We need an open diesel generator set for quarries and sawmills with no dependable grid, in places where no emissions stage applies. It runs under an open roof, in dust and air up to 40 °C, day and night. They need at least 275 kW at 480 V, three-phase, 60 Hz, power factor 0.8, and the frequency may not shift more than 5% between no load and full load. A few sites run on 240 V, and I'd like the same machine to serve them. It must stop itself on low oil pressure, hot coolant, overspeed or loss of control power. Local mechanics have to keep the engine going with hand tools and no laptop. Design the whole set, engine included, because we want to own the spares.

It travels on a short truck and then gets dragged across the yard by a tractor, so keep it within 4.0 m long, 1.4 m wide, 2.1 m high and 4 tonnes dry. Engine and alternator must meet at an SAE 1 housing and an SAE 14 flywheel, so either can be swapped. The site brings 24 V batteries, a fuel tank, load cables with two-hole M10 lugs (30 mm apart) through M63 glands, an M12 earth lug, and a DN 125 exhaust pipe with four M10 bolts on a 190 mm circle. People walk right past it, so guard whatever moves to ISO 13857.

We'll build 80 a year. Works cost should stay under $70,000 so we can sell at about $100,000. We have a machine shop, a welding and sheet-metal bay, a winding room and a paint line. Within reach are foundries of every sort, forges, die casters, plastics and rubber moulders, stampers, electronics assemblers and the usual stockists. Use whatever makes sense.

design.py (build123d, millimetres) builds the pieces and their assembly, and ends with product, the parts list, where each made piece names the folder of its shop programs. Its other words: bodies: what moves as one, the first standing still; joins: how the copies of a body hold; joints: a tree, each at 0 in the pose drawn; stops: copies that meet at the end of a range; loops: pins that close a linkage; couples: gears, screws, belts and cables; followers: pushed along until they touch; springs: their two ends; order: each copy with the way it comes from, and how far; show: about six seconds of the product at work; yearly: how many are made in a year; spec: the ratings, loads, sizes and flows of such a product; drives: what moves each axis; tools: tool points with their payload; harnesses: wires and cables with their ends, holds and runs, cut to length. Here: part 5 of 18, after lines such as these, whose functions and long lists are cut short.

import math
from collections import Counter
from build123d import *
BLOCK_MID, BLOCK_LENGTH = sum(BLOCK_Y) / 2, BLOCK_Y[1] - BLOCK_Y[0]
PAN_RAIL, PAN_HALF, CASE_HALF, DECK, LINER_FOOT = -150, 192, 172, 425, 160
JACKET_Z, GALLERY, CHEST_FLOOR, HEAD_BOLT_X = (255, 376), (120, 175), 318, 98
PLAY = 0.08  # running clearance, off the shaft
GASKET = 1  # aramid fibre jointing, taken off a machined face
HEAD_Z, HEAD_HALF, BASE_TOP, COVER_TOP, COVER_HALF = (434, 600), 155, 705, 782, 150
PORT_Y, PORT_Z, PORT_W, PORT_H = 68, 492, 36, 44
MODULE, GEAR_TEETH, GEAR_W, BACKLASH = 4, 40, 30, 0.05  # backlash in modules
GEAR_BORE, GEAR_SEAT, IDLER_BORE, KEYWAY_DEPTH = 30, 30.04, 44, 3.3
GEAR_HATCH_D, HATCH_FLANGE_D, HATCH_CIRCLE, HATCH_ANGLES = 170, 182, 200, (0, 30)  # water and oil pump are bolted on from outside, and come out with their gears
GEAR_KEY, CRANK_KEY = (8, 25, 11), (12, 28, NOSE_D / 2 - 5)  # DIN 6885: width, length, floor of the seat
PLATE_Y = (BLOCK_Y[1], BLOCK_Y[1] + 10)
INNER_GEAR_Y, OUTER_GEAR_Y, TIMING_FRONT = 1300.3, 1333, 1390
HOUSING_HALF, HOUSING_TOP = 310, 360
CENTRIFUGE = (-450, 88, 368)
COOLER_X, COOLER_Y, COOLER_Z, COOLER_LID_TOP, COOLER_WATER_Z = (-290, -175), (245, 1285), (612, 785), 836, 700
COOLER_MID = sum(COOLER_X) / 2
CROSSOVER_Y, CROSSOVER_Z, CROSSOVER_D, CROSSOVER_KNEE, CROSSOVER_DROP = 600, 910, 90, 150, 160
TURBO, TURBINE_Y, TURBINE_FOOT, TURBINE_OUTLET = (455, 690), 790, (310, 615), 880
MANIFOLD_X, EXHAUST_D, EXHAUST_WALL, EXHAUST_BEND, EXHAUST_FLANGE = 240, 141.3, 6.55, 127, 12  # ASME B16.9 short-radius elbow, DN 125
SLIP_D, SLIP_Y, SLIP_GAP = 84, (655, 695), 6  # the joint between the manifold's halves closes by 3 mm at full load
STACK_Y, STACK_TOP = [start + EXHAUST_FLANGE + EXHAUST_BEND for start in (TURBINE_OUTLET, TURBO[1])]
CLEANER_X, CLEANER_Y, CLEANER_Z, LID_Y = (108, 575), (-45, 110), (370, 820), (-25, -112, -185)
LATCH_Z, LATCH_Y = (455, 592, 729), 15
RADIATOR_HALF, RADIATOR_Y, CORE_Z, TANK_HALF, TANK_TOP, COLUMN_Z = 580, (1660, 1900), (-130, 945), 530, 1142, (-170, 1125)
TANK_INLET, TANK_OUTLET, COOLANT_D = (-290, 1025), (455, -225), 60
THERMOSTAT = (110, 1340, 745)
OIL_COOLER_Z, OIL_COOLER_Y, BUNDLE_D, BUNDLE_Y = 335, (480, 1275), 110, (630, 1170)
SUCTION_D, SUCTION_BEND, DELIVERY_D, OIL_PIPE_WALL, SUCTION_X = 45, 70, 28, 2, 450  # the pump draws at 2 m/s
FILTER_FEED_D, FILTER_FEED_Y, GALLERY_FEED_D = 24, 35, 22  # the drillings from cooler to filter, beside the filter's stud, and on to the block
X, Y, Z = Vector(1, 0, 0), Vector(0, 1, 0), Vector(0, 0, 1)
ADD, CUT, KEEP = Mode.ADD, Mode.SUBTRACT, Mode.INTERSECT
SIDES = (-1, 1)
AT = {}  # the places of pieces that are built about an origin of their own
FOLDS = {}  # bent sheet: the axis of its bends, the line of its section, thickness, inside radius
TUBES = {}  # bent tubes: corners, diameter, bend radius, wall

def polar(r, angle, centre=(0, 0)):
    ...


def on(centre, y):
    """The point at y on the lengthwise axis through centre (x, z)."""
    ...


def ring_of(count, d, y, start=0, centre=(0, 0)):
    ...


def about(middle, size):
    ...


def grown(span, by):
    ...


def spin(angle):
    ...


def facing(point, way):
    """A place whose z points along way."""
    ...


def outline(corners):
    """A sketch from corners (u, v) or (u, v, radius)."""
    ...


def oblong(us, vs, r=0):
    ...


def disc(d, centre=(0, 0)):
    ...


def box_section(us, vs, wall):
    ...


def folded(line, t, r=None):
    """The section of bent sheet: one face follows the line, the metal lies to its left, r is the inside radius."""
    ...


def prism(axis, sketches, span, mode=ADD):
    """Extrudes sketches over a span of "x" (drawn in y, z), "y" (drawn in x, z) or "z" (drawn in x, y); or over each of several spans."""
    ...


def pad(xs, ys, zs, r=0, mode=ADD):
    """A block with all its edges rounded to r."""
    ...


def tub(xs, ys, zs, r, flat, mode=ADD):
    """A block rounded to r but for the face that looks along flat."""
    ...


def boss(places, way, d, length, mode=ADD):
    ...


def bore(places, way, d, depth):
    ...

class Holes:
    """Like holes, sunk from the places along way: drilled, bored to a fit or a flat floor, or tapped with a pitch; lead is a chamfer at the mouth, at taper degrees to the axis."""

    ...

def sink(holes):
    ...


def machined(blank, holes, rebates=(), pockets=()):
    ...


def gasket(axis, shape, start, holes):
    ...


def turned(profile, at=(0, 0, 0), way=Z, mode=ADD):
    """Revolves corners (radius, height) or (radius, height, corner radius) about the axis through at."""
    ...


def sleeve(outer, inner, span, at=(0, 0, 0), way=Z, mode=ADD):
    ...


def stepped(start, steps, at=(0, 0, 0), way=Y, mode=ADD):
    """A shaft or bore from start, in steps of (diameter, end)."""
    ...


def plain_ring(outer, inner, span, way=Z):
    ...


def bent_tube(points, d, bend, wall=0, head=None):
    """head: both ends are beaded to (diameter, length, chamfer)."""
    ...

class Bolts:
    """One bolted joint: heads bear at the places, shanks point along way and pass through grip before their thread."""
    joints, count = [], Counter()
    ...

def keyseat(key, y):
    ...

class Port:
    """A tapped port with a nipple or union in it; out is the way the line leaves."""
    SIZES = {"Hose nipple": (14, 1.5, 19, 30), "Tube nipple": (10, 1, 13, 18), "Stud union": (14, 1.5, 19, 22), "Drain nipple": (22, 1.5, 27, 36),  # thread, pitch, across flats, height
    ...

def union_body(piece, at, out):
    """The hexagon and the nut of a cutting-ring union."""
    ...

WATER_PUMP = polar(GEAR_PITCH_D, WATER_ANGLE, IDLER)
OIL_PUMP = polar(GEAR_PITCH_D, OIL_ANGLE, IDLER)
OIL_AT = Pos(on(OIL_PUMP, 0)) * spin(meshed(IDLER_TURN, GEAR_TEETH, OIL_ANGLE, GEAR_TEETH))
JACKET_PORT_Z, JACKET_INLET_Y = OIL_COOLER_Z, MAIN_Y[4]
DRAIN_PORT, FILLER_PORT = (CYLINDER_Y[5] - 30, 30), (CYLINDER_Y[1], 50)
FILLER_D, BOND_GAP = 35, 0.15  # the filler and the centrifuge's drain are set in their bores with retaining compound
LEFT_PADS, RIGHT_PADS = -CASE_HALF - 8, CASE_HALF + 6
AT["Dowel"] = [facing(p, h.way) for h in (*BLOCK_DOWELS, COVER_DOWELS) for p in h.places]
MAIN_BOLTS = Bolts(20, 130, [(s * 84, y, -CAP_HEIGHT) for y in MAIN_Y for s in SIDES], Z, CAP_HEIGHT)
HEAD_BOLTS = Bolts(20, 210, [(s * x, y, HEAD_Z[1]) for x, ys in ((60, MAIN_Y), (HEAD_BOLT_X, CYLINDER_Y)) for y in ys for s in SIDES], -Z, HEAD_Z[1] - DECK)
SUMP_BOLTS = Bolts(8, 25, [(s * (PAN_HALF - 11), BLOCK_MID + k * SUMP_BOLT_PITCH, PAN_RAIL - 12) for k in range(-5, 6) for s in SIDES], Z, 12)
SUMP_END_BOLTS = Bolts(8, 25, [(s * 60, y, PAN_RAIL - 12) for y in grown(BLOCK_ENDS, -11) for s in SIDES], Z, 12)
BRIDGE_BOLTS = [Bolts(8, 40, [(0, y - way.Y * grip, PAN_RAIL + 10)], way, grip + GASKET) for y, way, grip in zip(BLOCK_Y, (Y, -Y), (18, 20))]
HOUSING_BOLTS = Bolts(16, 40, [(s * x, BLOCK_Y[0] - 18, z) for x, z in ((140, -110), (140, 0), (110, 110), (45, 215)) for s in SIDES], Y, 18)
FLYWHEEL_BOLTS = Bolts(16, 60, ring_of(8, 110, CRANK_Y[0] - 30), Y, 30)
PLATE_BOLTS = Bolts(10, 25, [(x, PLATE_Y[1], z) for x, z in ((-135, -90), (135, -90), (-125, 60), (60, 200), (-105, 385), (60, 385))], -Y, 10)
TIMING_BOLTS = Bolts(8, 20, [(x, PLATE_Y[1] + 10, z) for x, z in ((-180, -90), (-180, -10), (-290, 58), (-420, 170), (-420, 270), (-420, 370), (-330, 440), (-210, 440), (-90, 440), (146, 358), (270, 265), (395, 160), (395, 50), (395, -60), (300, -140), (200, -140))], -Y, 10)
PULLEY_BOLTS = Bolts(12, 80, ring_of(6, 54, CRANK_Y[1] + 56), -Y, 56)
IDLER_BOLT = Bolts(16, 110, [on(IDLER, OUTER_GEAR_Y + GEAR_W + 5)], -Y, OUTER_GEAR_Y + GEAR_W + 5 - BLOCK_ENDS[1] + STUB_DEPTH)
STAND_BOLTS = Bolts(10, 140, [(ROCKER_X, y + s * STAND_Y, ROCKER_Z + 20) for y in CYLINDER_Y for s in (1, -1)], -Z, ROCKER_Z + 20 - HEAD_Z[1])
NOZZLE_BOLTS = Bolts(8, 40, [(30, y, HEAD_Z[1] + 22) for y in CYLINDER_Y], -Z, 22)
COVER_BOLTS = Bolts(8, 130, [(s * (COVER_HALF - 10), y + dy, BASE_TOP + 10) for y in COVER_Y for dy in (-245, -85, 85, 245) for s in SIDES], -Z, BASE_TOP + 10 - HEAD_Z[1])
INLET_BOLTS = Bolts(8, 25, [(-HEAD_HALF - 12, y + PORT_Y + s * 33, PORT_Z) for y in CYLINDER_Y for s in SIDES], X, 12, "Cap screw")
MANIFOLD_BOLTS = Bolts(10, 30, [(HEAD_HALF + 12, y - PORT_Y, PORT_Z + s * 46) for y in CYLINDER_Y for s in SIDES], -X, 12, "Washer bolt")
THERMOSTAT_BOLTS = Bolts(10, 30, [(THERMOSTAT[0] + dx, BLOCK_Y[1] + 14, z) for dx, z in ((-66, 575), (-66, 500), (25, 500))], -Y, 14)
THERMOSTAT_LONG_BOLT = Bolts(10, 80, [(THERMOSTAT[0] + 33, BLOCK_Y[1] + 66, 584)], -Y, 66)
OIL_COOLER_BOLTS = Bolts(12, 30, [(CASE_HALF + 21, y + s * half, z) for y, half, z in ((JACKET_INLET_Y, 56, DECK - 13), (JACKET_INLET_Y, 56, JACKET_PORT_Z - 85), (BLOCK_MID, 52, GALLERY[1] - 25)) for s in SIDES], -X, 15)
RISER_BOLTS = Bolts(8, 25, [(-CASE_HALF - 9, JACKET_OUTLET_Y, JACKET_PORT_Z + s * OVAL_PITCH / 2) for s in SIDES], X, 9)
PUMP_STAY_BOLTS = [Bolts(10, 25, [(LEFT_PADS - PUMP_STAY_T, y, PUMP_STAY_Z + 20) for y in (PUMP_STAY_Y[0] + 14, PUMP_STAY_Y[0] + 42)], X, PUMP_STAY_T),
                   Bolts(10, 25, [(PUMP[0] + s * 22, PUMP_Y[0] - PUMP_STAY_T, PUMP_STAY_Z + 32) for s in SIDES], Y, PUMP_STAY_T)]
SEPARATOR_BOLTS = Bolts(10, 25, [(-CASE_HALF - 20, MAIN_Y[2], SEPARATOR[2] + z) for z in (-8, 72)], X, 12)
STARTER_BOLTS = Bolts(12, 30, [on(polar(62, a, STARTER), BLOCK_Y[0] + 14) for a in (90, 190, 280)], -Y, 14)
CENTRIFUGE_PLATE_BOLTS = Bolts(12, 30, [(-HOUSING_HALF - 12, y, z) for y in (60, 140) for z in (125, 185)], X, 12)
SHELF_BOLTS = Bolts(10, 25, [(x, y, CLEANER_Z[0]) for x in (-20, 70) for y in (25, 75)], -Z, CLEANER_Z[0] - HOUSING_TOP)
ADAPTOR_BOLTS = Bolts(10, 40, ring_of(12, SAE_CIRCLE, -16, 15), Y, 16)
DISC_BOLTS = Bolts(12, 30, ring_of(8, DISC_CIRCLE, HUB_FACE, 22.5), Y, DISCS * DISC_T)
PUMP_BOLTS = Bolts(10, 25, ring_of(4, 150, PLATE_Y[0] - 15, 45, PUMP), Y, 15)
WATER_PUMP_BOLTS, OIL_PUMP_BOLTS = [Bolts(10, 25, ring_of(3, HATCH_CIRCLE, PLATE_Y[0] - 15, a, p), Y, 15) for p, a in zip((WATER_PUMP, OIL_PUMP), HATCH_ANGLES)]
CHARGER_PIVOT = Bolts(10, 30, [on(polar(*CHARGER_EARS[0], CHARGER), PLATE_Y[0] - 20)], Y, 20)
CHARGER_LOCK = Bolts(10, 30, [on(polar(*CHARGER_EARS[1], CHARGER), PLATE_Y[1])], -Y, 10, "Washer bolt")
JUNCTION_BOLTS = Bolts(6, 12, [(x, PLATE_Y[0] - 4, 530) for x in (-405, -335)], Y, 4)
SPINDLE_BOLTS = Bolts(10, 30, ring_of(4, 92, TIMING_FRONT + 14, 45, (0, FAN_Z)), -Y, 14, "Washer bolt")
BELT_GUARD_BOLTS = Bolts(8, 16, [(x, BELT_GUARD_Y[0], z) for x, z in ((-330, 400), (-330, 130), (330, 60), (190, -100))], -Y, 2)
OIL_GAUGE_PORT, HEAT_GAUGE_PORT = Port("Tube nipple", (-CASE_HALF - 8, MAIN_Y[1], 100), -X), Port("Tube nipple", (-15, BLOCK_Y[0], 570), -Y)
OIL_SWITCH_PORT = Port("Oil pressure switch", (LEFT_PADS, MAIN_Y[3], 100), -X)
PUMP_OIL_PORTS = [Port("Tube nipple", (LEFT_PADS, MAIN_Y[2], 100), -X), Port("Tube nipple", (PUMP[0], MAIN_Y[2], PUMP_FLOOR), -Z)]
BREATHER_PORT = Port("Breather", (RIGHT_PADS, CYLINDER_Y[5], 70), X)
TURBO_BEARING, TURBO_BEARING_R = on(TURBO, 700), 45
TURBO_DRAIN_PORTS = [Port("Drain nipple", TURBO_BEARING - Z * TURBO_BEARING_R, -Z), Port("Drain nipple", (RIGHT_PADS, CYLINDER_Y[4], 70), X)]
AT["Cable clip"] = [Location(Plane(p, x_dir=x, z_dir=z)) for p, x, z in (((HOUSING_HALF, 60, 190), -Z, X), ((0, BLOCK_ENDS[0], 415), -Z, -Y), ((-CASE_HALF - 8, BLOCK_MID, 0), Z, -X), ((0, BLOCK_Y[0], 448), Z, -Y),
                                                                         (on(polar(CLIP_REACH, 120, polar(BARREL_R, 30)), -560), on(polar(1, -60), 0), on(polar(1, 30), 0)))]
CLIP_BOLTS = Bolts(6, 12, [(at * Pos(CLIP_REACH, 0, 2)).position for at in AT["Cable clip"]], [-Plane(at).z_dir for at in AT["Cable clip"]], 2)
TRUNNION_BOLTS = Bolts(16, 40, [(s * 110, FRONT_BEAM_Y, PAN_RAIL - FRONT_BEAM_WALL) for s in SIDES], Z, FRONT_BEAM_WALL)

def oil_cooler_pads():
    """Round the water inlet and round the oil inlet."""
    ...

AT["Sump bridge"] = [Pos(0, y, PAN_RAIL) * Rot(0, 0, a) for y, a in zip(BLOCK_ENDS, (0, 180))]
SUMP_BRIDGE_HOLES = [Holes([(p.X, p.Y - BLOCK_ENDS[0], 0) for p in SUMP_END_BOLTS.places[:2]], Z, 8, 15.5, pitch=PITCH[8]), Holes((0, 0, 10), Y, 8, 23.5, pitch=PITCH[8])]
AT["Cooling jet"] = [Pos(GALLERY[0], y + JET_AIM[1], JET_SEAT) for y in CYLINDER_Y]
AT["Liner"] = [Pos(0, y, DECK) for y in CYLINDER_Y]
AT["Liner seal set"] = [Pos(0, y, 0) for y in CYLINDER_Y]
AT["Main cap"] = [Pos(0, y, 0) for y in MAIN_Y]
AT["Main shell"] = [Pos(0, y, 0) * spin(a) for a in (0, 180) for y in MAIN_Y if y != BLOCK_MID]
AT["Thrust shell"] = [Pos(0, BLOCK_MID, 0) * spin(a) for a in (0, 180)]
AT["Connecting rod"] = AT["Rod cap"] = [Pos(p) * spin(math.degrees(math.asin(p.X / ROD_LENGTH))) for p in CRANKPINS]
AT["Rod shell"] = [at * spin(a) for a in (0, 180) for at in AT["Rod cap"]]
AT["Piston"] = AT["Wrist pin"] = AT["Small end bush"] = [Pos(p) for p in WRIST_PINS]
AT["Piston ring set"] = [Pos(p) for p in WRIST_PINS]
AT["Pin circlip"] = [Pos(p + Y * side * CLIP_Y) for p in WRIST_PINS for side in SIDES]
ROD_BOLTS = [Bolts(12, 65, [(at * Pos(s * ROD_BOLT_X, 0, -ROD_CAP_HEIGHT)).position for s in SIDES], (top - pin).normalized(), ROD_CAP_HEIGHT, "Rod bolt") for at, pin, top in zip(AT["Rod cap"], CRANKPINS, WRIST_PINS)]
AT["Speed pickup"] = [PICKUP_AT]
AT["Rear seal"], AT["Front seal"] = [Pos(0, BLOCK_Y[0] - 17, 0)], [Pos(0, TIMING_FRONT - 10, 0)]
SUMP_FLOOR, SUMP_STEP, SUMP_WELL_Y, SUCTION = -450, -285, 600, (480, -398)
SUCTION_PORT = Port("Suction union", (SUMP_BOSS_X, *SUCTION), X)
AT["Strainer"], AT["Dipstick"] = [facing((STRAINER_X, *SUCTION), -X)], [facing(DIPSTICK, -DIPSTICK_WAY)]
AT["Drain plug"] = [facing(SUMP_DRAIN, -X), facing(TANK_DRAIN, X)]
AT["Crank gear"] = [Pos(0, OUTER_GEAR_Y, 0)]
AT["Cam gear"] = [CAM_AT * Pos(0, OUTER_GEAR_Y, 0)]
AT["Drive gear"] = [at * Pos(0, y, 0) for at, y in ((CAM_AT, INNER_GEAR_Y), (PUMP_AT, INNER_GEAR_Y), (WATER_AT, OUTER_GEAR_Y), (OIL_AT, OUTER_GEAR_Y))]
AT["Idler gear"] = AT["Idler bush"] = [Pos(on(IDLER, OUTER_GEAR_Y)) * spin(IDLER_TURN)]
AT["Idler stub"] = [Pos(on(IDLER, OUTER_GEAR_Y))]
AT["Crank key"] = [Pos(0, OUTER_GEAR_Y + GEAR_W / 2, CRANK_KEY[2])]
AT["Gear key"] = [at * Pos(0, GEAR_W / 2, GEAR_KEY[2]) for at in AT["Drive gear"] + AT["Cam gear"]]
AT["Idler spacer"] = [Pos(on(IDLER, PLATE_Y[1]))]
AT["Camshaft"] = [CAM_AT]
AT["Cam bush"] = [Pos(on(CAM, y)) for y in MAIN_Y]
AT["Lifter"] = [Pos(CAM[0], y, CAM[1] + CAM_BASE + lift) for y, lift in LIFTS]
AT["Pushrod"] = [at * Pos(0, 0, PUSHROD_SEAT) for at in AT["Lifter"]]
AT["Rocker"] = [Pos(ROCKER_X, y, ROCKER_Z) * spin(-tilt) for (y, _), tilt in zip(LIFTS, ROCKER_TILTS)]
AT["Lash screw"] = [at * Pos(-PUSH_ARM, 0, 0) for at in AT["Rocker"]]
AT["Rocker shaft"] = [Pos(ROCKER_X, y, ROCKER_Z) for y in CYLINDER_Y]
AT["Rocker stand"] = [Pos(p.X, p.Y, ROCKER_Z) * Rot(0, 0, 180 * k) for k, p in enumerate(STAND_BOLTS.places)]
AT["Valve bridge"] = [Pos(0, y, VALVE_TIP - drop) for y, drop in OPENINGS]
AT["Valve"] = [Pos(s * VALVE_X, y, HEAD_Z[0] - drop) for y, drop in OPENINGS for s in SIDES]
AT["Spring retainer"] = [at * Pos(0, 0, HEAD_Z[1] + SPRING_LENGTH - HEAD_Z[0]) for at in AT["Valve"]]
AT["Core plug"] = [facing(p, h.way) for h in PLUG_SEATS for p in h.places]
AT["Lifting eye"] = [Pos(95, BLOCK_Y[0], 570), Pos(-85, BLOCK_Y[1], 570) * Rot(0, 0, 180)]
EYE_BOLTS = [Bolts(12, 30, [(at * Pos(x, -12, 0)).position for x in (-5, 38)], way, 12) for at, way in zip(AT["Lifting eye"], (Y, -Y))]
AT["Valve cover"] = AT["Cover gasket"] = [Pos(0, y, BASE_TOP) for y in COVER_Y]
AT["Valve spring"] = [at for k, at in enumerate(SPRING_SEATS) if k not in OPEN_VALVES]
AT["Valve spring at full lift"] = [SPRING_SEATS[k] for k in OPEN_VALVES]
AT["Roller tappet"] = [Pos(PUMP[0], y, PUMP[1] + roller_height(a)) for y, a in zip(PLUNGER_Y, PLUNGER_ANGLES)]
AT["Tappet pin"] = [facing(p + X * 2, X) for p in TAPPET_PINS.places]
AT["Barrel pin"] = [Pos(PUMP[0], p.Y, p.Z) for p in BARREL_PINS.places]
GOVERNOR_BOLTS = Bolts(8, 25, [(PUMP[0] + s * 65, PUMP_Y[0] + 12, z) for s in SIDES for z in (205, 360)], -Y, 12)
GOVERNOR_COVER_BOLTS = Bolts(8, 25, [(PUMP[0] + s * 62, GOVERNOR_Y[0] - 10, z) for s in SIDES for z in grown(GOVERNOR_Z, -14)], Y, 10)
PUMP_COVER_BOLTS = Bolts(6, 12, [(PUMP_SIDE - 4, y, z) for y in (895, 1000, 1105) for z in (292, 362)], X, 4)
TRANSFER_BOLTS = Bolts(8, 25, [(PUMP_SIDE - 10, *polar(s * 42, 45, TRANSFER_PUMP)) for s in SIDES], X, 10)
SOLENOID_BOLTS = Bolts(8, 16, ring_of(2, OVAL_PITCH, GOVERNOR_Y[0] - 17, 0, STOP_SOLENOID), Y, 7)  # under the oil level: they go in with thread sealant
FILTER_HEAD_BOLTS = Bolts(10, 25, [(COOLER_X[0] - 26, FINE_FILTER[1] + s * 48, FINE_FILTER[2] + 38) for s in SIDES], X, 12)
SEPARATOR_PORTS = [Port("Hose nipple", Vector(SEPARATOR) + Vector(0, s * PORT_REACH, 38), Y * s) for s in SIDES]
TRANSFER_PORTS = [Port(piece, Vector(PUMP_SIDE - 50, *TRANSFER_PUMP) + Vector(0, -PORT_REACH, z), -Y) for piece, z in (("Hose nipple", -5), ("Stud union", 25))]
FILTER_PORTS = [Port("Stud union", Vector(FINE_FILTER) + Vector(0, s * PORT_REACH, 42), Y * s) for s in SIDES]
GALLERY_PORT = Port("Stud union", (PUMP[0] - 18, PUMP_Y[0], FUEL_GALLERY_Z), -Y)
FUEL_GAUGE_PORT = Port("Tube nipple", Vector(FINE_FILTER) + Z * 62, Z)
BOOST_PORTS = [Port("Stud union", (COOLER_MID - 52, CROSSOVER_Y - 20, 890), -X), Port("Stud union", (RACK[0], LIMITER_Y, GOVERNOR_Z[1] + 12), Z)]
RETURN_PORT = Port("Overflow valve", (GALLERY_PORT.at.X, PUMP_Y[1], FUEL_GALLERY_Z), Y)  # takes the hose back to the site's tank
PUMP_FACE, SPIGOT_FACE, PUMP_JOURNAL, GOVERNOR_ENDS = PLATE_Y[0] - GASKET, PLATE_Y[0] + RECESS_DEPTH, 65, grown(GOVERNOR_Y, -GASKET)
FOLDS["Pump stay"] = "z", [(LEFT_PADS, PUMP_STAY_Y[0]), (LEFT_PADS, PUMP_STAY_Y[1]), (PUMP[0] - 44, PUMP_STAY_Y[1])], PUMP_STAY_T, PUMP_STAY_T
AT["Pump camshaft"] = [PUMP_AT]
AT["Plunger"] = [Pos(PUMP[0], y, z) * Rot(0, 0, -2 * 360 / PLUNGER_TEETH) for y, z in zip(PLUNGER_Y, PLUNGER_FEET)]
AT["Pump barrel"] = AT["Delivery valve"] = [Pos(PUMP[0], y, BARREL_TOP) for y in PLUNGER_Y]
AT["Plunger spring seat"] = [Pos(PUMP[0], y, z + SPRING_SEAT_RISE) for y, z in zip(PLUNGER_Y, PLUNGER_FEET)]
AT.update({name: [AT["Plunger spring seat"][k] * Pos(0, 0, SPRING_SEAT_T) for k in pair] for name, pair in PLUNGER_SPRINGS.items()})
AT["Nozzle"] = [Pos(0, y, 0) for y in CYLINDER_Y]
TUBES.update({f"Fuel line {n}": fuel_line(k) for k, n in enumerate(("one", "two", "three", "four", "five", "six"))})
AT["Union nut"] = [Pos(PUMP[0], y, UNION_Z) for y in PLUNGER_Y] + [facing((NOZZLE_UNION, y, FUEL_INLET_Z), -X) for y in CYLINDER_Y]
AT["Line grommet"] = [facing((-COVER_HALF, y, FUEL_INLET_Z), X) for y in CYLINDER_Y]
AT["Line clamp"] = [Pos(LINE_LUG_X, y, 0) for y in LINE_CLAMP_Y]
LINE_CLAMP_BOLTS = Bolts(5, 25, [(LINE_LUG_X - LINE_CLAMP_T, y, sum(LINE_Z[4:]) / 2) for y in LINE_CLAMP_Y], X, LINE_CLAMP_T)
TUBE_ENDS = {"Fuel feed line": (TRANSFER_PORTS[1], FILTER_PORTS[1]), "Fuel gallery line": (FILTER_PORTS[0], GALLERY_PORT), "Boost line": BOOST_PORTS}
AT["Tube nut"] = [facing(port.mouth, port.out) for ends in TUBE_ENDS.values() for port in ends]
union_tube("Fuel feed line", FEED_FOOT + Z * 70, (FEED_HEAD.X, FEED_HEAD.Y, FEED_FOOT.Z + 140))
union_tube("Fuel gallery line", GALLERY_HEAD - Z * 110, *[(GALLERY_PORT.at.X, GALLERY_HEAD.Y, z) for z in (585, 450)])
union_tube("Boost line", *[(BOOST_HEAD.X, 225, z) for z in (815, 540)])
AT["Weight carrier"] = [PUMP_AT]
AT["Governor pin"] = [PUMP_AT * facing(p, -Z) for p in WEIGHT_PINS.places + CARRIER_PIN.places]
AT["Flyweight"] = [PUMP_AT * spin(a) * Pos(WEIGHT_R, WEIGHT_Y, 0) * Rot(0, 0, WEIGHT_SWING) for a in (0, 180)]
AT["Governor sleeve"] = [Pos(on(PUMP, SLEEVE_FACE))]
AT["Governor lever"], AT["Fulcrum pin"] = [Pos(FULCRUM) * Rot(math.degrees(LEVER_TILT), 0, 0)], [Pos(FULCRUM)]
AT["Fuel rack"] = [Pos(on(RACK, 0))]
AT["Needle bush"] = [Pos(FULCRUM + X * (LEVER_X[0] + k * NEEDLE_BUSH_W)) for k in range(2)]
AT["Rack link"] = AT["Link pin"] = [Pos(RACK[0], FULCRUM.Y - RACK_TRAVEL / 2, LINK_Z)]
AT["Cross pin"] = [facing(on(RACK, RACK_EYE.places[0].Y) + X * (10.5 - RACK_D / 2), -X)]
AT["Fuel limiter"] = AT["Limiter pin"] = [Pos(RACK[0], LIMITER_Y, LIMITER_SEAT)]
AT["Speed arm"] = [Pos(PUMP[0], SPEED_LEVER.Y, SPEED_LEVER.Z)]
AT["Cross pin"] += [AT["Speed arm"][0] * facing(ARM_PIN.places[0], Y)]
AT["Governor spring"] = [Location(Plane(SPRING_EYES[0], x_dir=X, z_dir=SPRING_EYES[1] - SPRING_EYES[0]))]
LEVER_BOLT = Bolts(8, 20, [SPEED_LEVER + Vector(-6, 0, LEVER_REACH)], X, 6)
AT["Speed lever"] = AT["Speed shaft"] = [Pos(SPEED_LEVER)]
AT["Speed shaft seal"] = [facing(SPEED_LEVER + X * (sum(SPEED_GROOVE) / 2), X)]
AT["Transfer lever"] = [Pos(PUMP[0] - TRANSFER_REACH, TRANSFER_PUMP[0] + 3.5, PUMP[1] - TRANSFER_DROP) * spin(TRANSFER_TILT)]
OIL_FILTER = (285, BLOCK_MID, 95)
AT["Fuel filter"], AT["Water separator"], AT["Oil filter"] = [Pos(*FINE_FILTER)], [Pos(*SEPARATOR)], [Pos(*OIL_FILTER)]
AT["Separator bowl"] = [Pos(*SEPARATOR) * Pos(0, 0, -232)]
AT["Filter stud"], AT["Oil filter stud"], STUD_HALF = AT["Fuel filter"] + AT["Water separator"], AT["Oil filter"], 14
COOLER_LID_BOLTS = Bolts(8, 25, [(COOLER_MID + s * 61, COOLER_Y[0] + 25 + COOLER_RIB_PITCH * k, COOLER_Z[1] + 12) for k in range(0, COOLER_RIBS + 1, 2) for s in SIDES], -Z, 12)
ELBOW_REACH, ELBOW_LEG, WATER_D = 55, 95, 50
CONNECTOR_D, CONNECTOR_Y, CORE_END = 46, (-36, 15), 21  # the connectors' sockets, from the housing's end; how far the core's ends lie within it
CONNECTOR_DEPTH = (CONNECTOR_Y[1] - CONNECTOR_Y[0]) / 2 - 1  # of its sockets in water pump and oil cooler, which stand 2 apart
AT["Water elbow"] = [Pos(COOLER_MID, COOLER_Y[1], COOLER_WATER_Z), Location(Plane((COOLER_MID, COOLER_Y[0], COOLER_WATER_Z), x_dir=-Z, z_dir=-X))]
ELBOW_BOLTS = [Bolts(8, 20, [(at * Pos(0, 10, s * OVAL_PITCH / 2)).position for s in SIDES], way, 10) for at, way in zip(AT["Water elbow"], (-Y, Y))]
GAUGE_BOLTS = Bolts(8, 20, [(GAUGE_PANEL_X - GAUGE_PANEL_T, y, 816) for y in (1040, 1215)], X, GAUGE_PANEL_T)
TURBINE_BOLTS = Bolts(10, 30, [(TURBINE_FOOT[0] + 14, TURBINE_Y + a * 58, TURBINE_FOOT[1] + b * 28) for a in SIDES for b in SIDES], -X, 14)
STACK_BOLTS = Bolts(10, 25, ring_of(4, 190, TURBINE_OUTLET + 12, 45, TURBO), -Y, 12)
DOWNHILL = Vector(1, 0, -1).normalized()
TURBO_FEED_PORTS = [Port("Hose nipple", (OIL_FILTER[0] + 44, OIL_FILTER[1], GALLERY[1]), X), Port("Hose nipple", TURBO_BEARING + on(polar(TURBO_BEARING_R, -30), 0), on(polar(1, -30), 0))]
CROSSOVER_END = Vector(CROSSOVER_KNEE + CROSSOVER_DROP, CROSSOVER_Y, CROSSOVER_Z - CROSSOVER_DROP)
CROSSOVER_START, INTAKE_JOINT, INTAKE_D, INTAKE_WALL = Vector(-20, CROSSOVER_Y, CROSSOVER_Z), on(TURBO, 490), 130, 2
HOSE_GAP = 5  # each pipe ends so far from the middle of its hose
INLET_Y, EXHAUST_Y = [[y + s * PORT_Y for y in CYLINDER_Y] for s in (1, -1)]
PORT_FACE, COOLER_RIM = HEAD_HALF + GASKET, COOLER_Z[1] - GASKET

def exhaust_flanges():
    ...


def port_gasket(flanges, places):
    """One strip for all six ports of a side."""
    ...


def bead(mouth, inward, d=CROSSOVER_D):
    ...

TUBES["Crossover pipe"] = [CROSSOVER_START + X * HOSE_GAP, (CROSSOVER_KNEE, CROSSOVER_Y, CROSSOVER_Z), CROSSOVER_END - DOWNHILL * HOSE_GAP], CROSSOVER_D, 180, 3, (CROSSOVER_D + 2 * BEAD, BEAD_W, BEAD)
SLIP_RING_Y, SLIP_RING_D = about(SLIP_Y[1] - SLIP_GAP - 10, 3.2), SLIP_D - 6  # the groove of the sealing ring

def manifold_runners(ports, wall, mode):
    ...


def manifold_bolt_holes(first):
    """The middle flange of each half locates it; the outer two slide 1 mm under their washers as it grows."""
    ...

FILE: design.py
def exhaust_manifold_casting():  # the front half, which carries the turbocharger
    foot, height = TURBINE_FOOT
    with BuildPart() as manifold:
        prism("x", exhaust_flanges()[:3], (PORT_FACE, HEAD_HALF + 12))
        prism("x", oblong(about(TURBINE_Y, 144), about(height, 88), 14), (foot - 18, foot))
        boss((MANIFOLD_X, SLIP_Y[0], PORT_Z), Y, SLIP_D + 14, SLIP_Y[1] - SLIP_Y[0] + 6)
        for w, mode in ((8, ADD), (0, CUT)):
            front = EXHAUST_Y[0] + 30 + w
            turned([(0, SLIP_Y[0]), (36 + w, SLIP_Y[0]), (36 + w, front, 10 + w), (0, front)], (MANIFOLD_X, 0, PORT_Z), Y, mode)
            manifold_runners(EXHAUST_Y[:3], w, mode)
            prism("y", folded([(MANIFOLD_X + 30 + w, PORT_Z), (MANIFOLD_X + 30 + w, height - 26 - w), (foot, height - 26 - w)], 52 + 2 * w, 20 - w), about(TURBINE_Y, 72 + 2 * w), mode)
    return manifold.part


def exhaust_manifold_holes():
    return [Holes((MANIFOLD_X, SLIP_Y[0], PORT_Z), Y, SLIP_D, SLIP_Y[1] - SLIP_Y[0], bored=True, lead=2), *manifold_bolt_holes(0), *TURBINE_BOLTS.tapped()]


def make_exhaust_manifold():
    return machined(exhaust_manifold_casting(), exhaust_manifold_holes())


SLIP_SPIGOT = [((SLIP_D / 2 - 0.1, SLIP_D / 2 + 3), (SLIP_Y[0] - 10, SLIP_Y[1])), ((SLIP_RING_D / 2, SLIP_D / 2), SLIP_RING_Y)]  # radii and span of what is cut away


def rear_manifold_casting():
    end = SLIP_Y[1] - SLIP_GAP
    with BuildPart() as manifold:
        prism("x", exhaust_flanges()[3:], (PORT_FACE, HEAD_HALF + 12))
        for w, mode in ((8, ADD), (0, CUT)):
            back = EXHAUST_Y[5] - 30 - w
            turned([(0, back), (34 + w * 1.25, back, 10 + w), (34 + w * 1.25, end), (0, end)], (MANIFOLD_X, 0, PORT_Z), Y, mode)
            manifold_runners(EXHAUST_Y[3:], w, mode)
    return manifold.part


def make_rear_manifold():  # its spigot slides in the front half
    casting = rear_manifold_casting()
    with BuildPart() as manifold:
        add(casting)
        for (inner, outer), span in SLIP_SPIGOT:
            sleeve(2 * outer, 2 * inner, span, (MANIFOLD_X, 0, PORT_Z), Y, CUT)
        sink(manifold_bolt_holes(3))
    return manifold.part


AT["Manifold ring"] = [Pos(MANIFOLD_X, sum(SLIP_RING_Y) / 2, PORT_Z)]


def make_manifold_gasket():
    return gasket("x", port_gasket(exhaust_flanges(), EXHAUST_Y), HEAD_HALF, MANIFOLD_BOLTS.cleared())


def make_turbine_housing():  # with the bearing housing
    y, (foot, height), axis = TURBINE_Y, TURBINE_FOOT, on(TURBO, 0)
    with BuildPart() as housing:
        turned([(0, CROSSOVER_Y + 50), (75, CROSSOVER_Y + 50), (75, CROSSOVER_Y + 62), (45, CROSSOVER_Y + 70), (45, y - 62), (72, y - 58), (72, y - 46), (115, y - 46, 40), (115, y + 46, 36), (76, y + 46), (76, TURBINE_OUTLET - 16),
                (108, TURBINE_OUTLET - 16), (108, TURBINE_OUTLET), (0, TURBINE_OUTLET)], axis, Y)
        prism("x", oblong(about(y, 86), about(height, 66), 12), (foot, TURBO[0]))
        prism("x", oblong(about(y, 144), about(height, 88), 14), (foot, foot + 14))
        stepped(CROSSOVER_Y, [(16, y - 30), (190, y + 26), (120, TURBINE_OUTLET)], axis, Y, CUT)
        prism("x", oblong(about(y, 68), about(height, 50), 8), (foot, TURBO[0] - 10), CUT)
        TURBINE_BOLTS.clear()
        STACK_BOLTS.tap()
        for port in (TURBO_FEED_PORTS[1], TURBO_DRAIN_PORTS[0]):
            boss(port.at, -port.out, port.d + 10, 6)
            port.tap(TURBO_BEARING_R - 2)
    return housing.part


def make_compressor_housing():
    y, axis, mouth = CROSSOVER_Y, on(TURBO, 0), INTAKE_JOINT.Y + HOSE_GAP
    with BuildPart() as housing:
        turned([(0, mouth), (INTAKE_D / 2, mouth), (INTAKE_D / 2, y - 50), (118, y - 50, 46), (118, y + 50, 40), (0, y + 50)], axis, Y)
        boss(CROSSOVER_END + DOWNHILL * HOSE_GAP, DOWNHILL, CROSSOVER_D, 135)
        bead(CROSSOVER_END + DOWNHILL * HOSE_GAP, DOWNHILL)
        stepped(mouth, [(112, y - 25), (190, y + 30), (16, y + 50)], axis, Y, CUT)
        bore(CROSSOVER_END, DOWNHILL, CROSSOVER_D - 12, 120)
    return housing.part


AT["Turbo rotor"] = [Pos(on(TURBO, 0))]


def make_turbo_rotor():
    with BuildPart() as rotor:
        boss((0, CROSSOVER_Y, 0), Y, 16 - PLAY, TURBINE_Y - CROSSOVER_Y)
        for back, way in ((CROSSOVER_Y + 29.8, -1), (TURBINE_Y - 29.8, 1)):
            turned([(0, 0), (54, 0), (54, 3), (18, 14, 20), (12, 56), (0, 56)], (0, back, 0), Y * way)
            blade = Solid.extrude(Pos(0, 0, -1) * outline([(8, back + way), (53, back + way), (53, back + way * 16), (42, back + way * 52), (8, back + way * 52)]).face(), Z * 2)
            add([spin(40 * k) * blade for k in range(9)])
    return rotor.part


def make_exhaust_elbow():
    start = on(TURBO, TURBINE_OUTLET + EXHAUST_FLANGE)
    with BuildPart() as elbow:
        revolve(facing(start, Y) * (disc(EXHAUST_D) - disc(EXHAUST_D - 2 * EXHAUST_WALL)).face(), Axis(start + Z * EXHAUST_BEND, X), 90)
    return elbow.part


AT["Exhaust flange"] = [Pos(on(TURBO, TURBINE_OUTLET)), Pos(TURBO[0], STACK_Y, STACK_TOP) * Rot(-90, 0, 0)]


def make_exhaust_flange():
    with BuildPart() as flange:
        sleeve(224, 128, (0, EXHAUST_FLANGE), way=Y)
        STACK_BOLTS.clear(AT["Exhaust flange"][0])
    return flange.part


def cleaner_outline(by=0):
    return oblong(grown(CLEANER_X, by), grown(CLEANER_Z, by), 22 + by)


CLEANER_SEAM = (sum(CLEANER_X) / 2, CLEANER_Z[0])
FOLDS["Cleaner shell"] = "y", [CLEANER_SEAM, *[(CLEANER_X[i], CLEANER_Z[k]) for i, k in ((1, 0), (1, 1), (0, 1), (0, 0))], CLEANER_SEAM], 1.5, 20.5


def make_cleaner_shell():
    with BuildPart() as shell:
        prism("y", cleaner_outline() - cleaner_outline(-1.5), CLEANER_Y)
    return shell.part


def make_cleaner_back():
    with BuildPart() as back:
        prism("y", cleaner_outline() - disc(INTAKE_D, TURBO), (CLEANER_Y[1], CLEANER_Y[1] + 2))
    return back.part


AT["Intake pipe"] = [Pos(on(TURBO, CLEANER_Y[1]))]


def make_intake_pipe():
    return plain_ring(INTAKE_D, INTAKE_D - 2 * INTAKE_WALL, (0, INTAKE_JOINT.Y - HOSE_GAP - CLEANER_Y[1]), Y)


def make_cleaner_shelf():
    with BuildPart() as shelf:
        prism("z", outline([(-45, 5, 10), (120, 5), (140, -18), (420, -18, 10), (420, 65, 10), (110, 95), (-45, 95, 10)]), (HOUSING_TOP, CLEANER_Z[0]))
        SHELF_BOLTS.clear()
    return shelf.part


def make_air_element():
    with BuildPart() as element:
        prism("y", cleaner_outline(-2), (LID_Y[1] + 24, CLEANER_Y[1]))
        prism("y", cleaner_outline(-1.48), (CLEANER_Y[1] - 20, CLEANER_Y[1]))  # its moulded seal is a push fit in the shell
        prism("y", oblong(grown(CLEANER_X, -23), grown(CLEANER_Z, -23), 10), (LID_Y[1] + LID_T, CLEANER_Y[1]))
        prism("y", [oblong(about(sum(CLEANER_X) / 2 + 20 * (k - 9.5), 10), grown(CLEANER_Z, -42)) for k in range(20)], (LID_Y[1], CLEANER_Y[1]), CUT)
        prism("y", cleaner_outline(-14), (CLEANER_Y[1] - 40, CLEANER_Y[1]), CUT)  # its rim leaves a room where the clean air gathers before the pipe
    return element.part


LID_T, LID_SLOTS = 1.5, [(about(CLEANER_X[1] - 70 - 20 * k, 10), (CLEANER_Z[0] + 70, CLEANER_Z[1] - 150)) for k in range(8)]  # the air inlet


def lid_form(wall, mouth=LID_Y[0]):
    """The room within the lid's outer face, less the wall."""
    _, step, face = LID_Y
    with BuildPart() as form:
        tub(grown(CLEANER_X, 2 - wall), (step + wall, mouth), grown(CLEANER_Z, 2 - wall), 24 - wall, Y)
        tub(grown(CLEANER_X, -32 - wall), (face + wall, mouth), grown(CLEANER_Z, -32 - wall), 24 - wall, Y)
        fillet(form.faces().filter_by(Plane.XZ).sort_by(Axis.Y)[1].inner_wires()[0].edges(), 6 + wall)
    return form.part


def make_cleaner_lid():
    outside, inside = lid_form(0), lid_form(LID_T)
    with BuildPart() as lid:
        add(outside)
        add(inside, mode=CUT)
        prism("y", [oblong(*slot, 4.9) for slot in LID_SLOTS], (LID_Y[2], LID_Y[2] + LID_T), CUT)
    return lid.part


AT["Latch base"] = AT["Latch lever"] = AT["Latch catch"] = [Pos(x, LATCH_Y, z) * spin(a) for x, a in zip(CLEANER_X, (0, 180)) for z in LATCH_Z]
LATCH_PIN, LATCH_HOOK = -13, -88


def make_latch_base():
    with BuildPart() as base:
        pad((-2, 0), (-30, 22), (-15, 15))
        prism("z", outline([(0, -16), (-20, -8, 4), (-20, 8, 4), (0, 16)]), [(-15, -12.2), (12.2, 15)])
        boss((LATCH_PIN, 0, -15), Z, 5, 30)
    return base.part


def make_latch_lever():
    with BuildPart() as lever:
        prism("z", outline([(-16, 0), (-19, 0), (-24, -45), (-19, LATCH_HOOK - 3, 4), (-5, LATCH_HOOK - 3), (-5, LATCH_HOOK), (-16, LATCH_HOOK), (-16, -45)]) + disc(13, (LATCH_PIN, 0)), (-12, 12))
        bore((LATCH_PIN, 0, -12), Z, 5.1, 24)
        prism("x", oblong((-80, -48), (-7, 7), 3), (-26, -14), CUT)
    return lever.part


def make_latch_catch():
    with BuildPart() as catch:
        prism("z", outline([(-2, LATCH_HOOK), (-12, LATCH_HOOK), (-12, LATCH_HOOK + 4), (-4, LATCH_HOOK + 10), (-4, LATCH_HOOK + 32), (-2, LATCH_HOOK + 32)]), (-12, 12))
    return catch.part

# ======================================================================== Oil system

CENTRIFUGE_ARM_Z = (CENTRIFUGE[2] - 128, CENTRIFUGE[2] - 8)
OUTRIGGER_TUBE, OUTRIGGER_X, OUTRIGGER_SLANT, DRAIN_HOLE = (80, 4), (CENTRIFUGE[0] - 100, -HOUSING_HALF - 12), 40, 30  # the tube's width and wall
CENTRIFUGE_BOLTS = Bolts(10, 25, [(CENTRIFUGE[0] + a * 30, CENTRIFUGE[1] + b * 56, CENTRIFUGE_ARM_Z[1]) for a in SIDES for b in SIDES], Z, 8)
OIL_COOLER_X, OIL_PUMP_BACK, OIL_PIPE_Y, WATER_OUTLET = OIL_FILTER[0] - 15, 1170, 1090, (WATER_PUMP[0] + 12, 1220)
OIL_COOLER = (OIL_COOLER_X, OIL_COOLER_Z)
ROUND_COVER_D, ROUND_COVER_CIRCLE = 164, 144  # of the oil cooler and the water pump
COOLER_END_BOLTS = Bolts(8, 20, ring_of(4, ROUND_COVER_CIRCLE, OIL_COOLER_Y[0] - 8, 45, OIL_COOLER), Y, 8)
BYPASS_PORTS = [Port("Hose nipple", (222, OIL_FILTER[1] - 30, GALLERY[1]), -Y), Port("Hose nipple", Vector(CENTRIFUGE) + Vector(86, 0, 24), X)]


def make_centrifuge_plate():
    with BuildPart() as plate:
        prism("x", oblong((20, 180), (85, CENTRIFUGE_ARM_Z[1] + 6), 6), (-HOUSING_HALF - 12, -HOUSING_HALF))
        CENTRIFUGE_PLATE_BOLTS.clear()
    return plate.part


def make_centrifuge_arm():
    (low, top), ys = CENTRIFUGE_ARM_Z, about(CENTRIFUGE[1], OUTRIGGER_TUBE[0])
    with BuildPart() as arm:
        prism("x", box_section(ys, CENTRIFUGE_ARM_Z, OUTRIGGER_TUBE[1]), OUTRIGGER_X)
        prism("y", outline([(OUTRIGGER_X[0], top), (OUTRIGGER_X[0], low), (OUTRIGGER_X[0] + OUTRIGGER_SLANT, low)]), ys, CUT)
        bore(CENTRIFUGE, -Z, DRAIN_HOLE, 130)
    return arm.part


def make_centrifuge_seat():
    x, y, z = CENTRIFUGE
    with BuildPart() as seat:
        prism("z", oblong((x - 80, x + 110), about(y, 144), 20) - disc(DRAIN_HOLE + 1, (x, y)), (CENTRIFUGE_ARM_Z[1], z))
        CENTRIFUGE_BOLTS.clear()
    return seat.part


AT["Centrifuge body"] = AT["Centrifuge cover"] = AT["Centrifuge band"] = [Pos(*CENTRIFUGE)]


def make_centrifuge_body():
    with BuildPart() as body:
        turned([(13, 0), (74, 0), (80, 24, 20), (80, 138), (72, 138), (72, 40), (13, 24)])
        boss(BYPASS_PORTS[1].at - Vector(CENTRIFUGE), -X, 24, 12)
        CENTRIFUGE_BOLTS.tap(Pos(*CENTRIFUGE))
        BYPASS_PORTS[1].tap(64, Pos(*CENTRIFUGE))
    return body.part


def make_centrifuge_cover():
    with BuildPart() as cover:
        turned([(72, 138), (80, 138), (80, 148), (76, 150), (75, 222, 26), (30, 236, 80), (0, 236), (0, 232), (30, 232), (72, 218, 24)])
    return cover.part


def make_centrifuge_band():
    with BuildPart() as band:
        turned([(80, 126), (83, 126), (87, 132), (87, 142), (83, 148), (80, 148)])
        pad((-100, -84), (-22, 22), (128, 146), 3)
        stepped(-45, [(7, 50), (22, 62)], (-94, 0, 137))
    return band.part


TUBES["Centrifuge drain"] = [CENTRIFUGE, (*CENTRIFUGE[:2], 80), (-320, *DRAIN_PORT), (-CASE_HALF + 8, *DRAIN_PORT)], DRAIN_HOLE, 60, 2


def make_centrifuge_drain():
    return bent_tube(*TUBES["Centrifuge drain"])


FILLER_KNEE, FILLER_WAY = Vector(-385, *FILLER_PORT), on(polar(1, 120), 0)  # it leans out from under the transfer pump
FILLER_TOP = FILLER_KNEE + FILLER_WAY * 130
AT["Filler cap"] = [Location(Plane(FILLER_TOP, x_dir=Y.cross(FILLER_WAY), z_dir=FILLER_WAY))]


TUBES["Oil filler"] = [(-CASE_HALF + 8, *FILLER_PORT), FILLER_KNEE, FILLER_TOP], FILLER_D, 70, 2


def make_oil_filler():
    return bent_tube(*TUBES["Oil filler"])


def make_filler_cap():
    with BuildPart() as cap:
        stepped(-20, [(31, 0), (44, 8), (8, 22)], way=Z)
        boss((0, -24, 22), Y, 9, 48)
    return cap.part


OIL_INLET, OIL_OUTLET = Vector(OIL_PUMP[0] + 65, 1225, OIL_PUMP[1]), Vector(OIL_PUMP[0] - 19, OIL_PUMP_BACK, OIL_PUMP[1] + 35)
OIL_COOLER_FACE, OIL_COOLER_MOUTH, OIL_COOLER_FOOT = RIGHT_PADS + GASKET, OIL_COOLER_Y[0] + GASKET, OIL_COOLER_Z - 80
DELIVERY_PORT = Port("Delivery union", (OIL_OUTLET.X, OIL_PIPE_Y, OIL_COOLER_FOOT), -Z)


def hatch_flange():
    return disc(HATCH_FLANGE_D) + [Rot(0, 0, 120 * k) * oblong((0, HATCH_CIRCLE / 2 + 13), about(0, 26), 12) for k in range(3)]


def make_oil_pump():
    with BuildPart() as pump:
        prism("y", Pos(*OIL_PUMP) * oblong((-65, 65), (-65, 65), 36), (OIL_PUMP_BACK, PUMP_FACE))
        prism("y", Pos(*OIL_PUMP) * Rot(0, 0, HATCH_ANGLES[1]) * hatch_flange(), (PLATE_Y[0] - OIL_PUMP_BOLTS.grip, PUMP_FACE))
        boss(on(OIL_PUMP, PUMP_FACE), Y, GEAR_HATCH_D - PLAY, SPIGOT_FACE - PUMP_FACE)
        stepped(1249.9, [(46, 1260.1), (40, PLATE_Y[1])], on(OIL_PUMP, 0), Y, CUT)
        for piece, at, out, tube, depth in (("Suction union", OIL_INLET, X, SUCTION_D, 92), ("Delivery union", OIL_OUTLET, -Y, DELIVERY_D, 64)):
            union_body(piece, at, out)
            bore(at, out, tube, Port.SIZES[piece][-1])
            bore(at, -out, tube - 6, depth)
        bore((OIL_OUTLET.X, OIL_INLET.Y, OIL_INLET.Z), Z, 16, 35)
        OIL_PUMP_BOLTS.clear()
    return pump.part


AT["Oil pump shaft"] = [OIL_AT]


def make_oil_pump_shaft():
    with BuildPart() as shaft:
        stepped(1250, [(45, 1260), (40 - PLAY, OUTER_GEAR_Y), (GEAR_SEAT, OUTER_GEAR_Y + GEAR_W)])
        keyseat(GEAR_KEY, OUTER_GEAR_Y + GEAR_W / 2)
    return shaft.part


TUBES["Suction pipe"] = [SUCTION_PORT.at, (SUCTION_X, *SUCTION), (SUCTION_X, OIL_INLET.Y, OIL_INLET.Z), OIL_INLET], SUCTION_D, SUCTION_BEND, OIL_PIPE_WALL


def make_suction_pipe():
    return bent_tube(*TUBES["Suction pipe"])


TUBES["Oil pipe"] = [OIL_OUTLET, (OIL_OUTLET.X, OIL_PIPE_Y, OIL_OUTLET.Z), DELIVERY_PORT.at], DELIVERY_D, 2 * DELIVERY_D, OIL_PIPE_WALL


def make_oil_pipe():
    return bent_tube(*TUBES["Oil pipe"])


def oil_cooler_casting():  # with the filter head
    x, y, z = OIL_FILTER
    face, back, front = OIL_COOLER_FACE, OIL_COOLER_MOUTH, OIL_COOLER_Y[1]
    with BuildPart() as housing:
        turned([(0, back), (ROUND_COVER_D / 2, back), (ROUND_COVER_D / 2, back + 16), (63, back + 18), (63, front, 20), (0, front)], on(OIL_COOLER, 0), Y)
        prism("x", oil_cooler_pads(), (face, RIGHT_PADS + 15))
        boss((face, JACKET_INLET_Y, JACKET_PORT_Z), X, 66, 60)
        boss((face, y, GALLERY[1]), X, GALLERY_FEED_D + 18, x - face)
        for port in (BYPASS_PORTS[0], TURBO_FEED_PORTS[0]):
            boss(port.at, -port.out, 26, 28)
        turned([(0, 0), (68, 0), (68, 16, 4), (22, 28, 10), (22, GALLERY[1] - z + 23, 8), (0, GALLERY[1] - z + 23)], OIL_FILTER)
        boss((x, y + FILTER_FEED_Y, z), Z, FILTER_FEED_D + 18, OIL_COOLER_Z - z)
        boss(DELIVERY_PORT.at, Z, 58, 30)
        boss((*WATER_OUTLET, OIL_COOLER_FOOT), Z, 66, 50)
        bore(on(OIL_COOLER, back), Y, 98, front - 12 - back)
        turned([(45, -14), (56, -14), (56, -8), (45, 10)], on(OIL_COOLER, TUBE_SHEETS[1][1][0]), Y, CUT)  # leads the front O-ring into its land
    return housing.part


# Each tube sheet has a short land of its own, with a lead-in and an O-ring: diameter, span
TUBE_SHEETS = [(BUNDLE_D, (BUNDLE_Y[0], BUNDLE_Y[0] + 15)), (BUNDLE_D - 4, (BUNDLE_Y[1] - 15, BUNDLE_Y[1]))]
BUNDLE_CORD, BUNDLE_GROOVE, BUNDLE_RELIEF = 3.5, (2.8, 4.7), 3  # groove: deep, wide
AT["Bundle seal set"] = [facing(on(OIL_COOLER, 0), Y)]


def make_bundle_seal_set():
    with BuildPart() as seals:
        for d, span in TUBE_SHEETS:
            with Locations((0, 0, sum(span) / 2)):
                Torus(d / 2 - BUNDLE_GROOVE[0] + BUNDLE_CORD / 2, BUNDLE_CORD / 2)
    return seals.part


def bundle_bores():
    bores, start = [], OIL_COOLER_MOUTH
    for (d, (back, front)), spare, lead in zip(TUBE_SHEETS, (2, 0), (1.4, 0)):
        bores += [Holes(on(OIL_COOLER, start), Y, d + BUNDLE_RELIEF, back - 3 - start, bored=True), Holes(on(OIL_COOLER, back - 3), Y, d, front + spare - back + 3, bored=True, lead=lead)]
        start = front + spare
    return bores


def oil_cooler_holes():
    x, y, z = OIL_FILTER
    water = (*WATER_OUTLET, OIL_COOLER_FOOT)
    return [*bundle_bores(),
            Holes(water, Z, CONNECTOR_D, CONNECTOR_DEPTH, bored=True, lead=1.4), Holes(water, Z, CONNECTOR_D - 4, 60, bored=True), Holes((OIL_COOLER_FACE, JACKET_INLET_Y, JACKET_PORT_Z), X, 50, 70, bored=True),
            DELIVERY_PORT.through(32), Holes((x, y + FILTER_FEED_Y, z), Z, FILTER_FEED_D, OIL_COOLER_Z - z - 40),
            Holes(OIL_FILTER, Z, 30, STUD_HALF + 4, pitch=2), Holes(OIL_FILTER, Z, FILTER_FEED_D, GALLERY[1] - z + 12, bored=True), Holes((OIL_COOLER_FACE, y, GALLERY[1]), X, GALLERY_FEED_D, x - OIL_COOLER_FACE),
            *BYPASS_PORTS[0].holes(30), *TURBO_FEED_PORTS[0].holes(40), *OIL_COOLER_BOLTS.cleared(), *COOLER_END_BOLTS.tapped()]


def make_oil_cooler_housing():
    return machined(oil_cooler_casting(), oil_cooler_holes())


def make_water_port_gasket():
    return gasket("x", oil_cooler_pads()[0] - disc(50, (JACKET_INLET_Y, JACKET_PORT_Z)), RIGHT_PADS, OIL_COOLER_BOLTS.cleared())


def make_oil_port_gasket():
    return gasket("x", oil_cooler_pads()[1] - disc(GALLERY_FEED_D + 2, (BLOCK_MID, GALLERY[1])), RIGHT_PADS, OIL_COOLER_BOLTS.cleared())


AT["Oil cooler bundle"] = AT["Oil cooler end"] = [Pos(on(OIL_COOLER, 0))]


def make_oil_cooler_bundle():  # baffles lead the oil to and fro
    tubes, (back, front) = [(0, 0)] + [polar(32, 60 * k) for k in range(6)], BUNDLE_Y
    with BuildPart() as bundle:
        for d, span in TUBE_SHEETS:
            prism("y", disc(d - 0.1), span)
            sleeve(d, d - 2 * BUNDLE_GROOVE[0], about(sum(span) / 2, BUNDLE_GROOVE[1]), way=Y, mode=CUT)
        prism("y", [disc(24, p) for p in tubes], BUNDLE_Y)
        for k in range(5):
            prism("y", Rot(0, 0, 180 * k) * (disc(BUNDLE_D - 2) - oblong(about(0, BUNDLE_D), (24, BUNDLE_D))), about(OIL_PIPE_Y - 40 - 60 * k, 2))
        boss(ring_of(3, 92, back, 30), -Y, 10, back - OIL_COOLER_Y[0])
        bore(ring_of(3, 92, OIL_COOLER_Y[0], 30), Y, 6, 15)  # tapped for a puller
        prism("y", [disc(20, p) for p in tubes], BUNDLE_Y, CUT)
    return bundle.part


def make_oil_cooler_end():
    with BuildPart() as end:
        prism("y", disc(ROUND_COVER_D), (OIL_COOLER_Y[0] - 8, OIL_COOLER_Y[0]))
        COOLER_END_BOLTS.clear(AT["Oil cooler end"][0])
    return end.part


# ======================================================================== Cooling system

VOLUTE_Y, PUMP_INLET_Y, PUMP_BEARING_Y = 1192, 1148, SPIGOT_FACE - 16
KEEPER_BOLTS = Bolts(8, 25, ring_of(2, 77, SPIGOT_FACE, 90, WATER_PUMP), -Y, 0, "Washer bolt")  # their washers hold the bearings' outer rings to the shoulder
WATER_COVER_BOLTS = Bolts(8, 20, ring_of(4, ROUND_COVER_CIRCLE, VOLUTE_Y - 8, 45, WATER_PUMP), Y, 8)
OUTLET_BOLTS = Bolts(8, 25, [(THERMOSTAT[0] + s * 50, THERMOSTAT[1], THERMOSTAT[2] + 12) for s in SIDES], -Z, 12)
TANK_FACE = RADIATOR_Y[0] + 3
COOLANT_JOINTS = [(Vector(THERMOSTAT) + Z * 65, Z), (on(TANK_INLET, TANK_FACE - 45), Y), (Vector(WATER_PUMP[0] + 100, PUMP_INLET_Y, WATER_PUMP[1]), X), (on(TANK_OUTLET, TANK_FACE - 45), Y)]
RISER_JOINT = Vector(COOLER_MID, COOLER_Y[0] - ELBOW_REACH, COOLER_WATER_Z - ELBOW_LEG - HOSE_GAP)
RETURN_SPAN = (COOLER_MID + ELBOW_LEG - 25, THERMOSTAT[0] - 59)


def bearing_ring(which, inner, outer, width):
    parting = inner + 0.32 * (outer - inner)
    return plain_ring(*{"outer": (outer, parting + 0.6), "inner": (parting, inner)}[which], (0, width))


WATER_PUMP_TOP, VOLUTE_D, VOLUTE_BACK = OIL_COOLER_FOOT - 2, 126, 1239
PUMP_SEAL_W = 8
WATER_SEAL_Y, PUMP_OIL_SEAL_Y = [(y, y + PUMP_SEAL_W) for y in (VOLUTE_BACK + 1, PUMP_BEARING_Y - 25)]
WEEP_HOLE = Holes(on(WATER_PUMP, (WATER_SEAL_Y[1] + PUMP_OIL_SEAL_Y[0]) / 2) - Z * ROUND_COVER_D / 2, Z, 6, 67)  # drains the room between the two seals


def water_pump_casting(stock=0):
    axis, back = on(WATER_PUMP, 0), PLATE_Y[0] - WATER_PUMP_BOLTS.grip
    with BuildPart() as housing:
        stepped(VOLUTE_Y, [(ROUND_COVER_D, back), (GEAR_HATCH_D - PLAY + 2 * stock, SPIGOT_FACE)], axis)
        prism("y", Pos(*WATER_PUMP) * hatch_flange(), (back, PUMP_FACE))
        pad(about(WATER_OUTLET[0], 66), (VOLUTE_Y, back), (WATER_PUMP[1], WATER_PUMP_TOP))
        sleeve(ROUND_COVER_D - 16, 96, (1260, SPIGOT_FACE), axis, Y, CUT)
        bore(on(WATER_PUMP, VOLUTE_Y), Y, VOLUTE_D, VOLUTE_BACK - VOLUTE_Y)
    return housing.part


def water_pump_holes():
    front, back, top = on(WATER_PUMP, SPIGOT_FACE), on(WATER_PUMP, VOLUTE_BACK), (*WATER_OUTLET, WATER_PUMP_TOP)
    seat = SPIGOT_FACE - PUMP_BEARING_Y + 16
    return [Holes(front, -Y, 34, seat + 14), Holes(front, -Y, 45, SPIGOT_FACE - PUMP_OIL_SEAL_Y[0], bored=True), Holes(front, -Y, 54, seat + 1), Holes(front, -Y, 62, seat, bored=True), Holes(back, Y, 45, WATER_SEAL_Y[1] - VOLUTE_BACK, bored=True),
            Holes(top, -Z, CONNECTOR_D - 4, 60), Holes(top, -Z, CONNECTOR_D, CONNECTOR_DEPTH, bored=True, lead=1), *KEEPER_BOLTS.tapped(), *WATER_COVER_BOLTS.tapped()]


def make_water_pump_housing():
    return machined(water_pump_casting(), [*water_pump_holes(), *WATER_PUMP_BOLTS.cleared(), WEEP_HOLE])


AT["Round gasket"] = [Pos(on(WATER_PUMP, VOLUTE_Y - GASKET)), Pos(on(OIL_COOLER, OIL_COOLER_Y[0]))]


def make_round_gasket():  # under the covers of the water pump and the oil cooler
    return gasket("y", disc(ROUND_COVER_D) - disc(VOLUTE_D), 0, WATER_COVER_BOLTS.cleared(AT["Round gasket"][0]))


AT["Pumps gasket"] = [Pos(on(p, PUMP_FACE)) * spin(a) for p, a in zip((WATER_PUMP, OIL_PUMP), HATCH_ANGLES)]
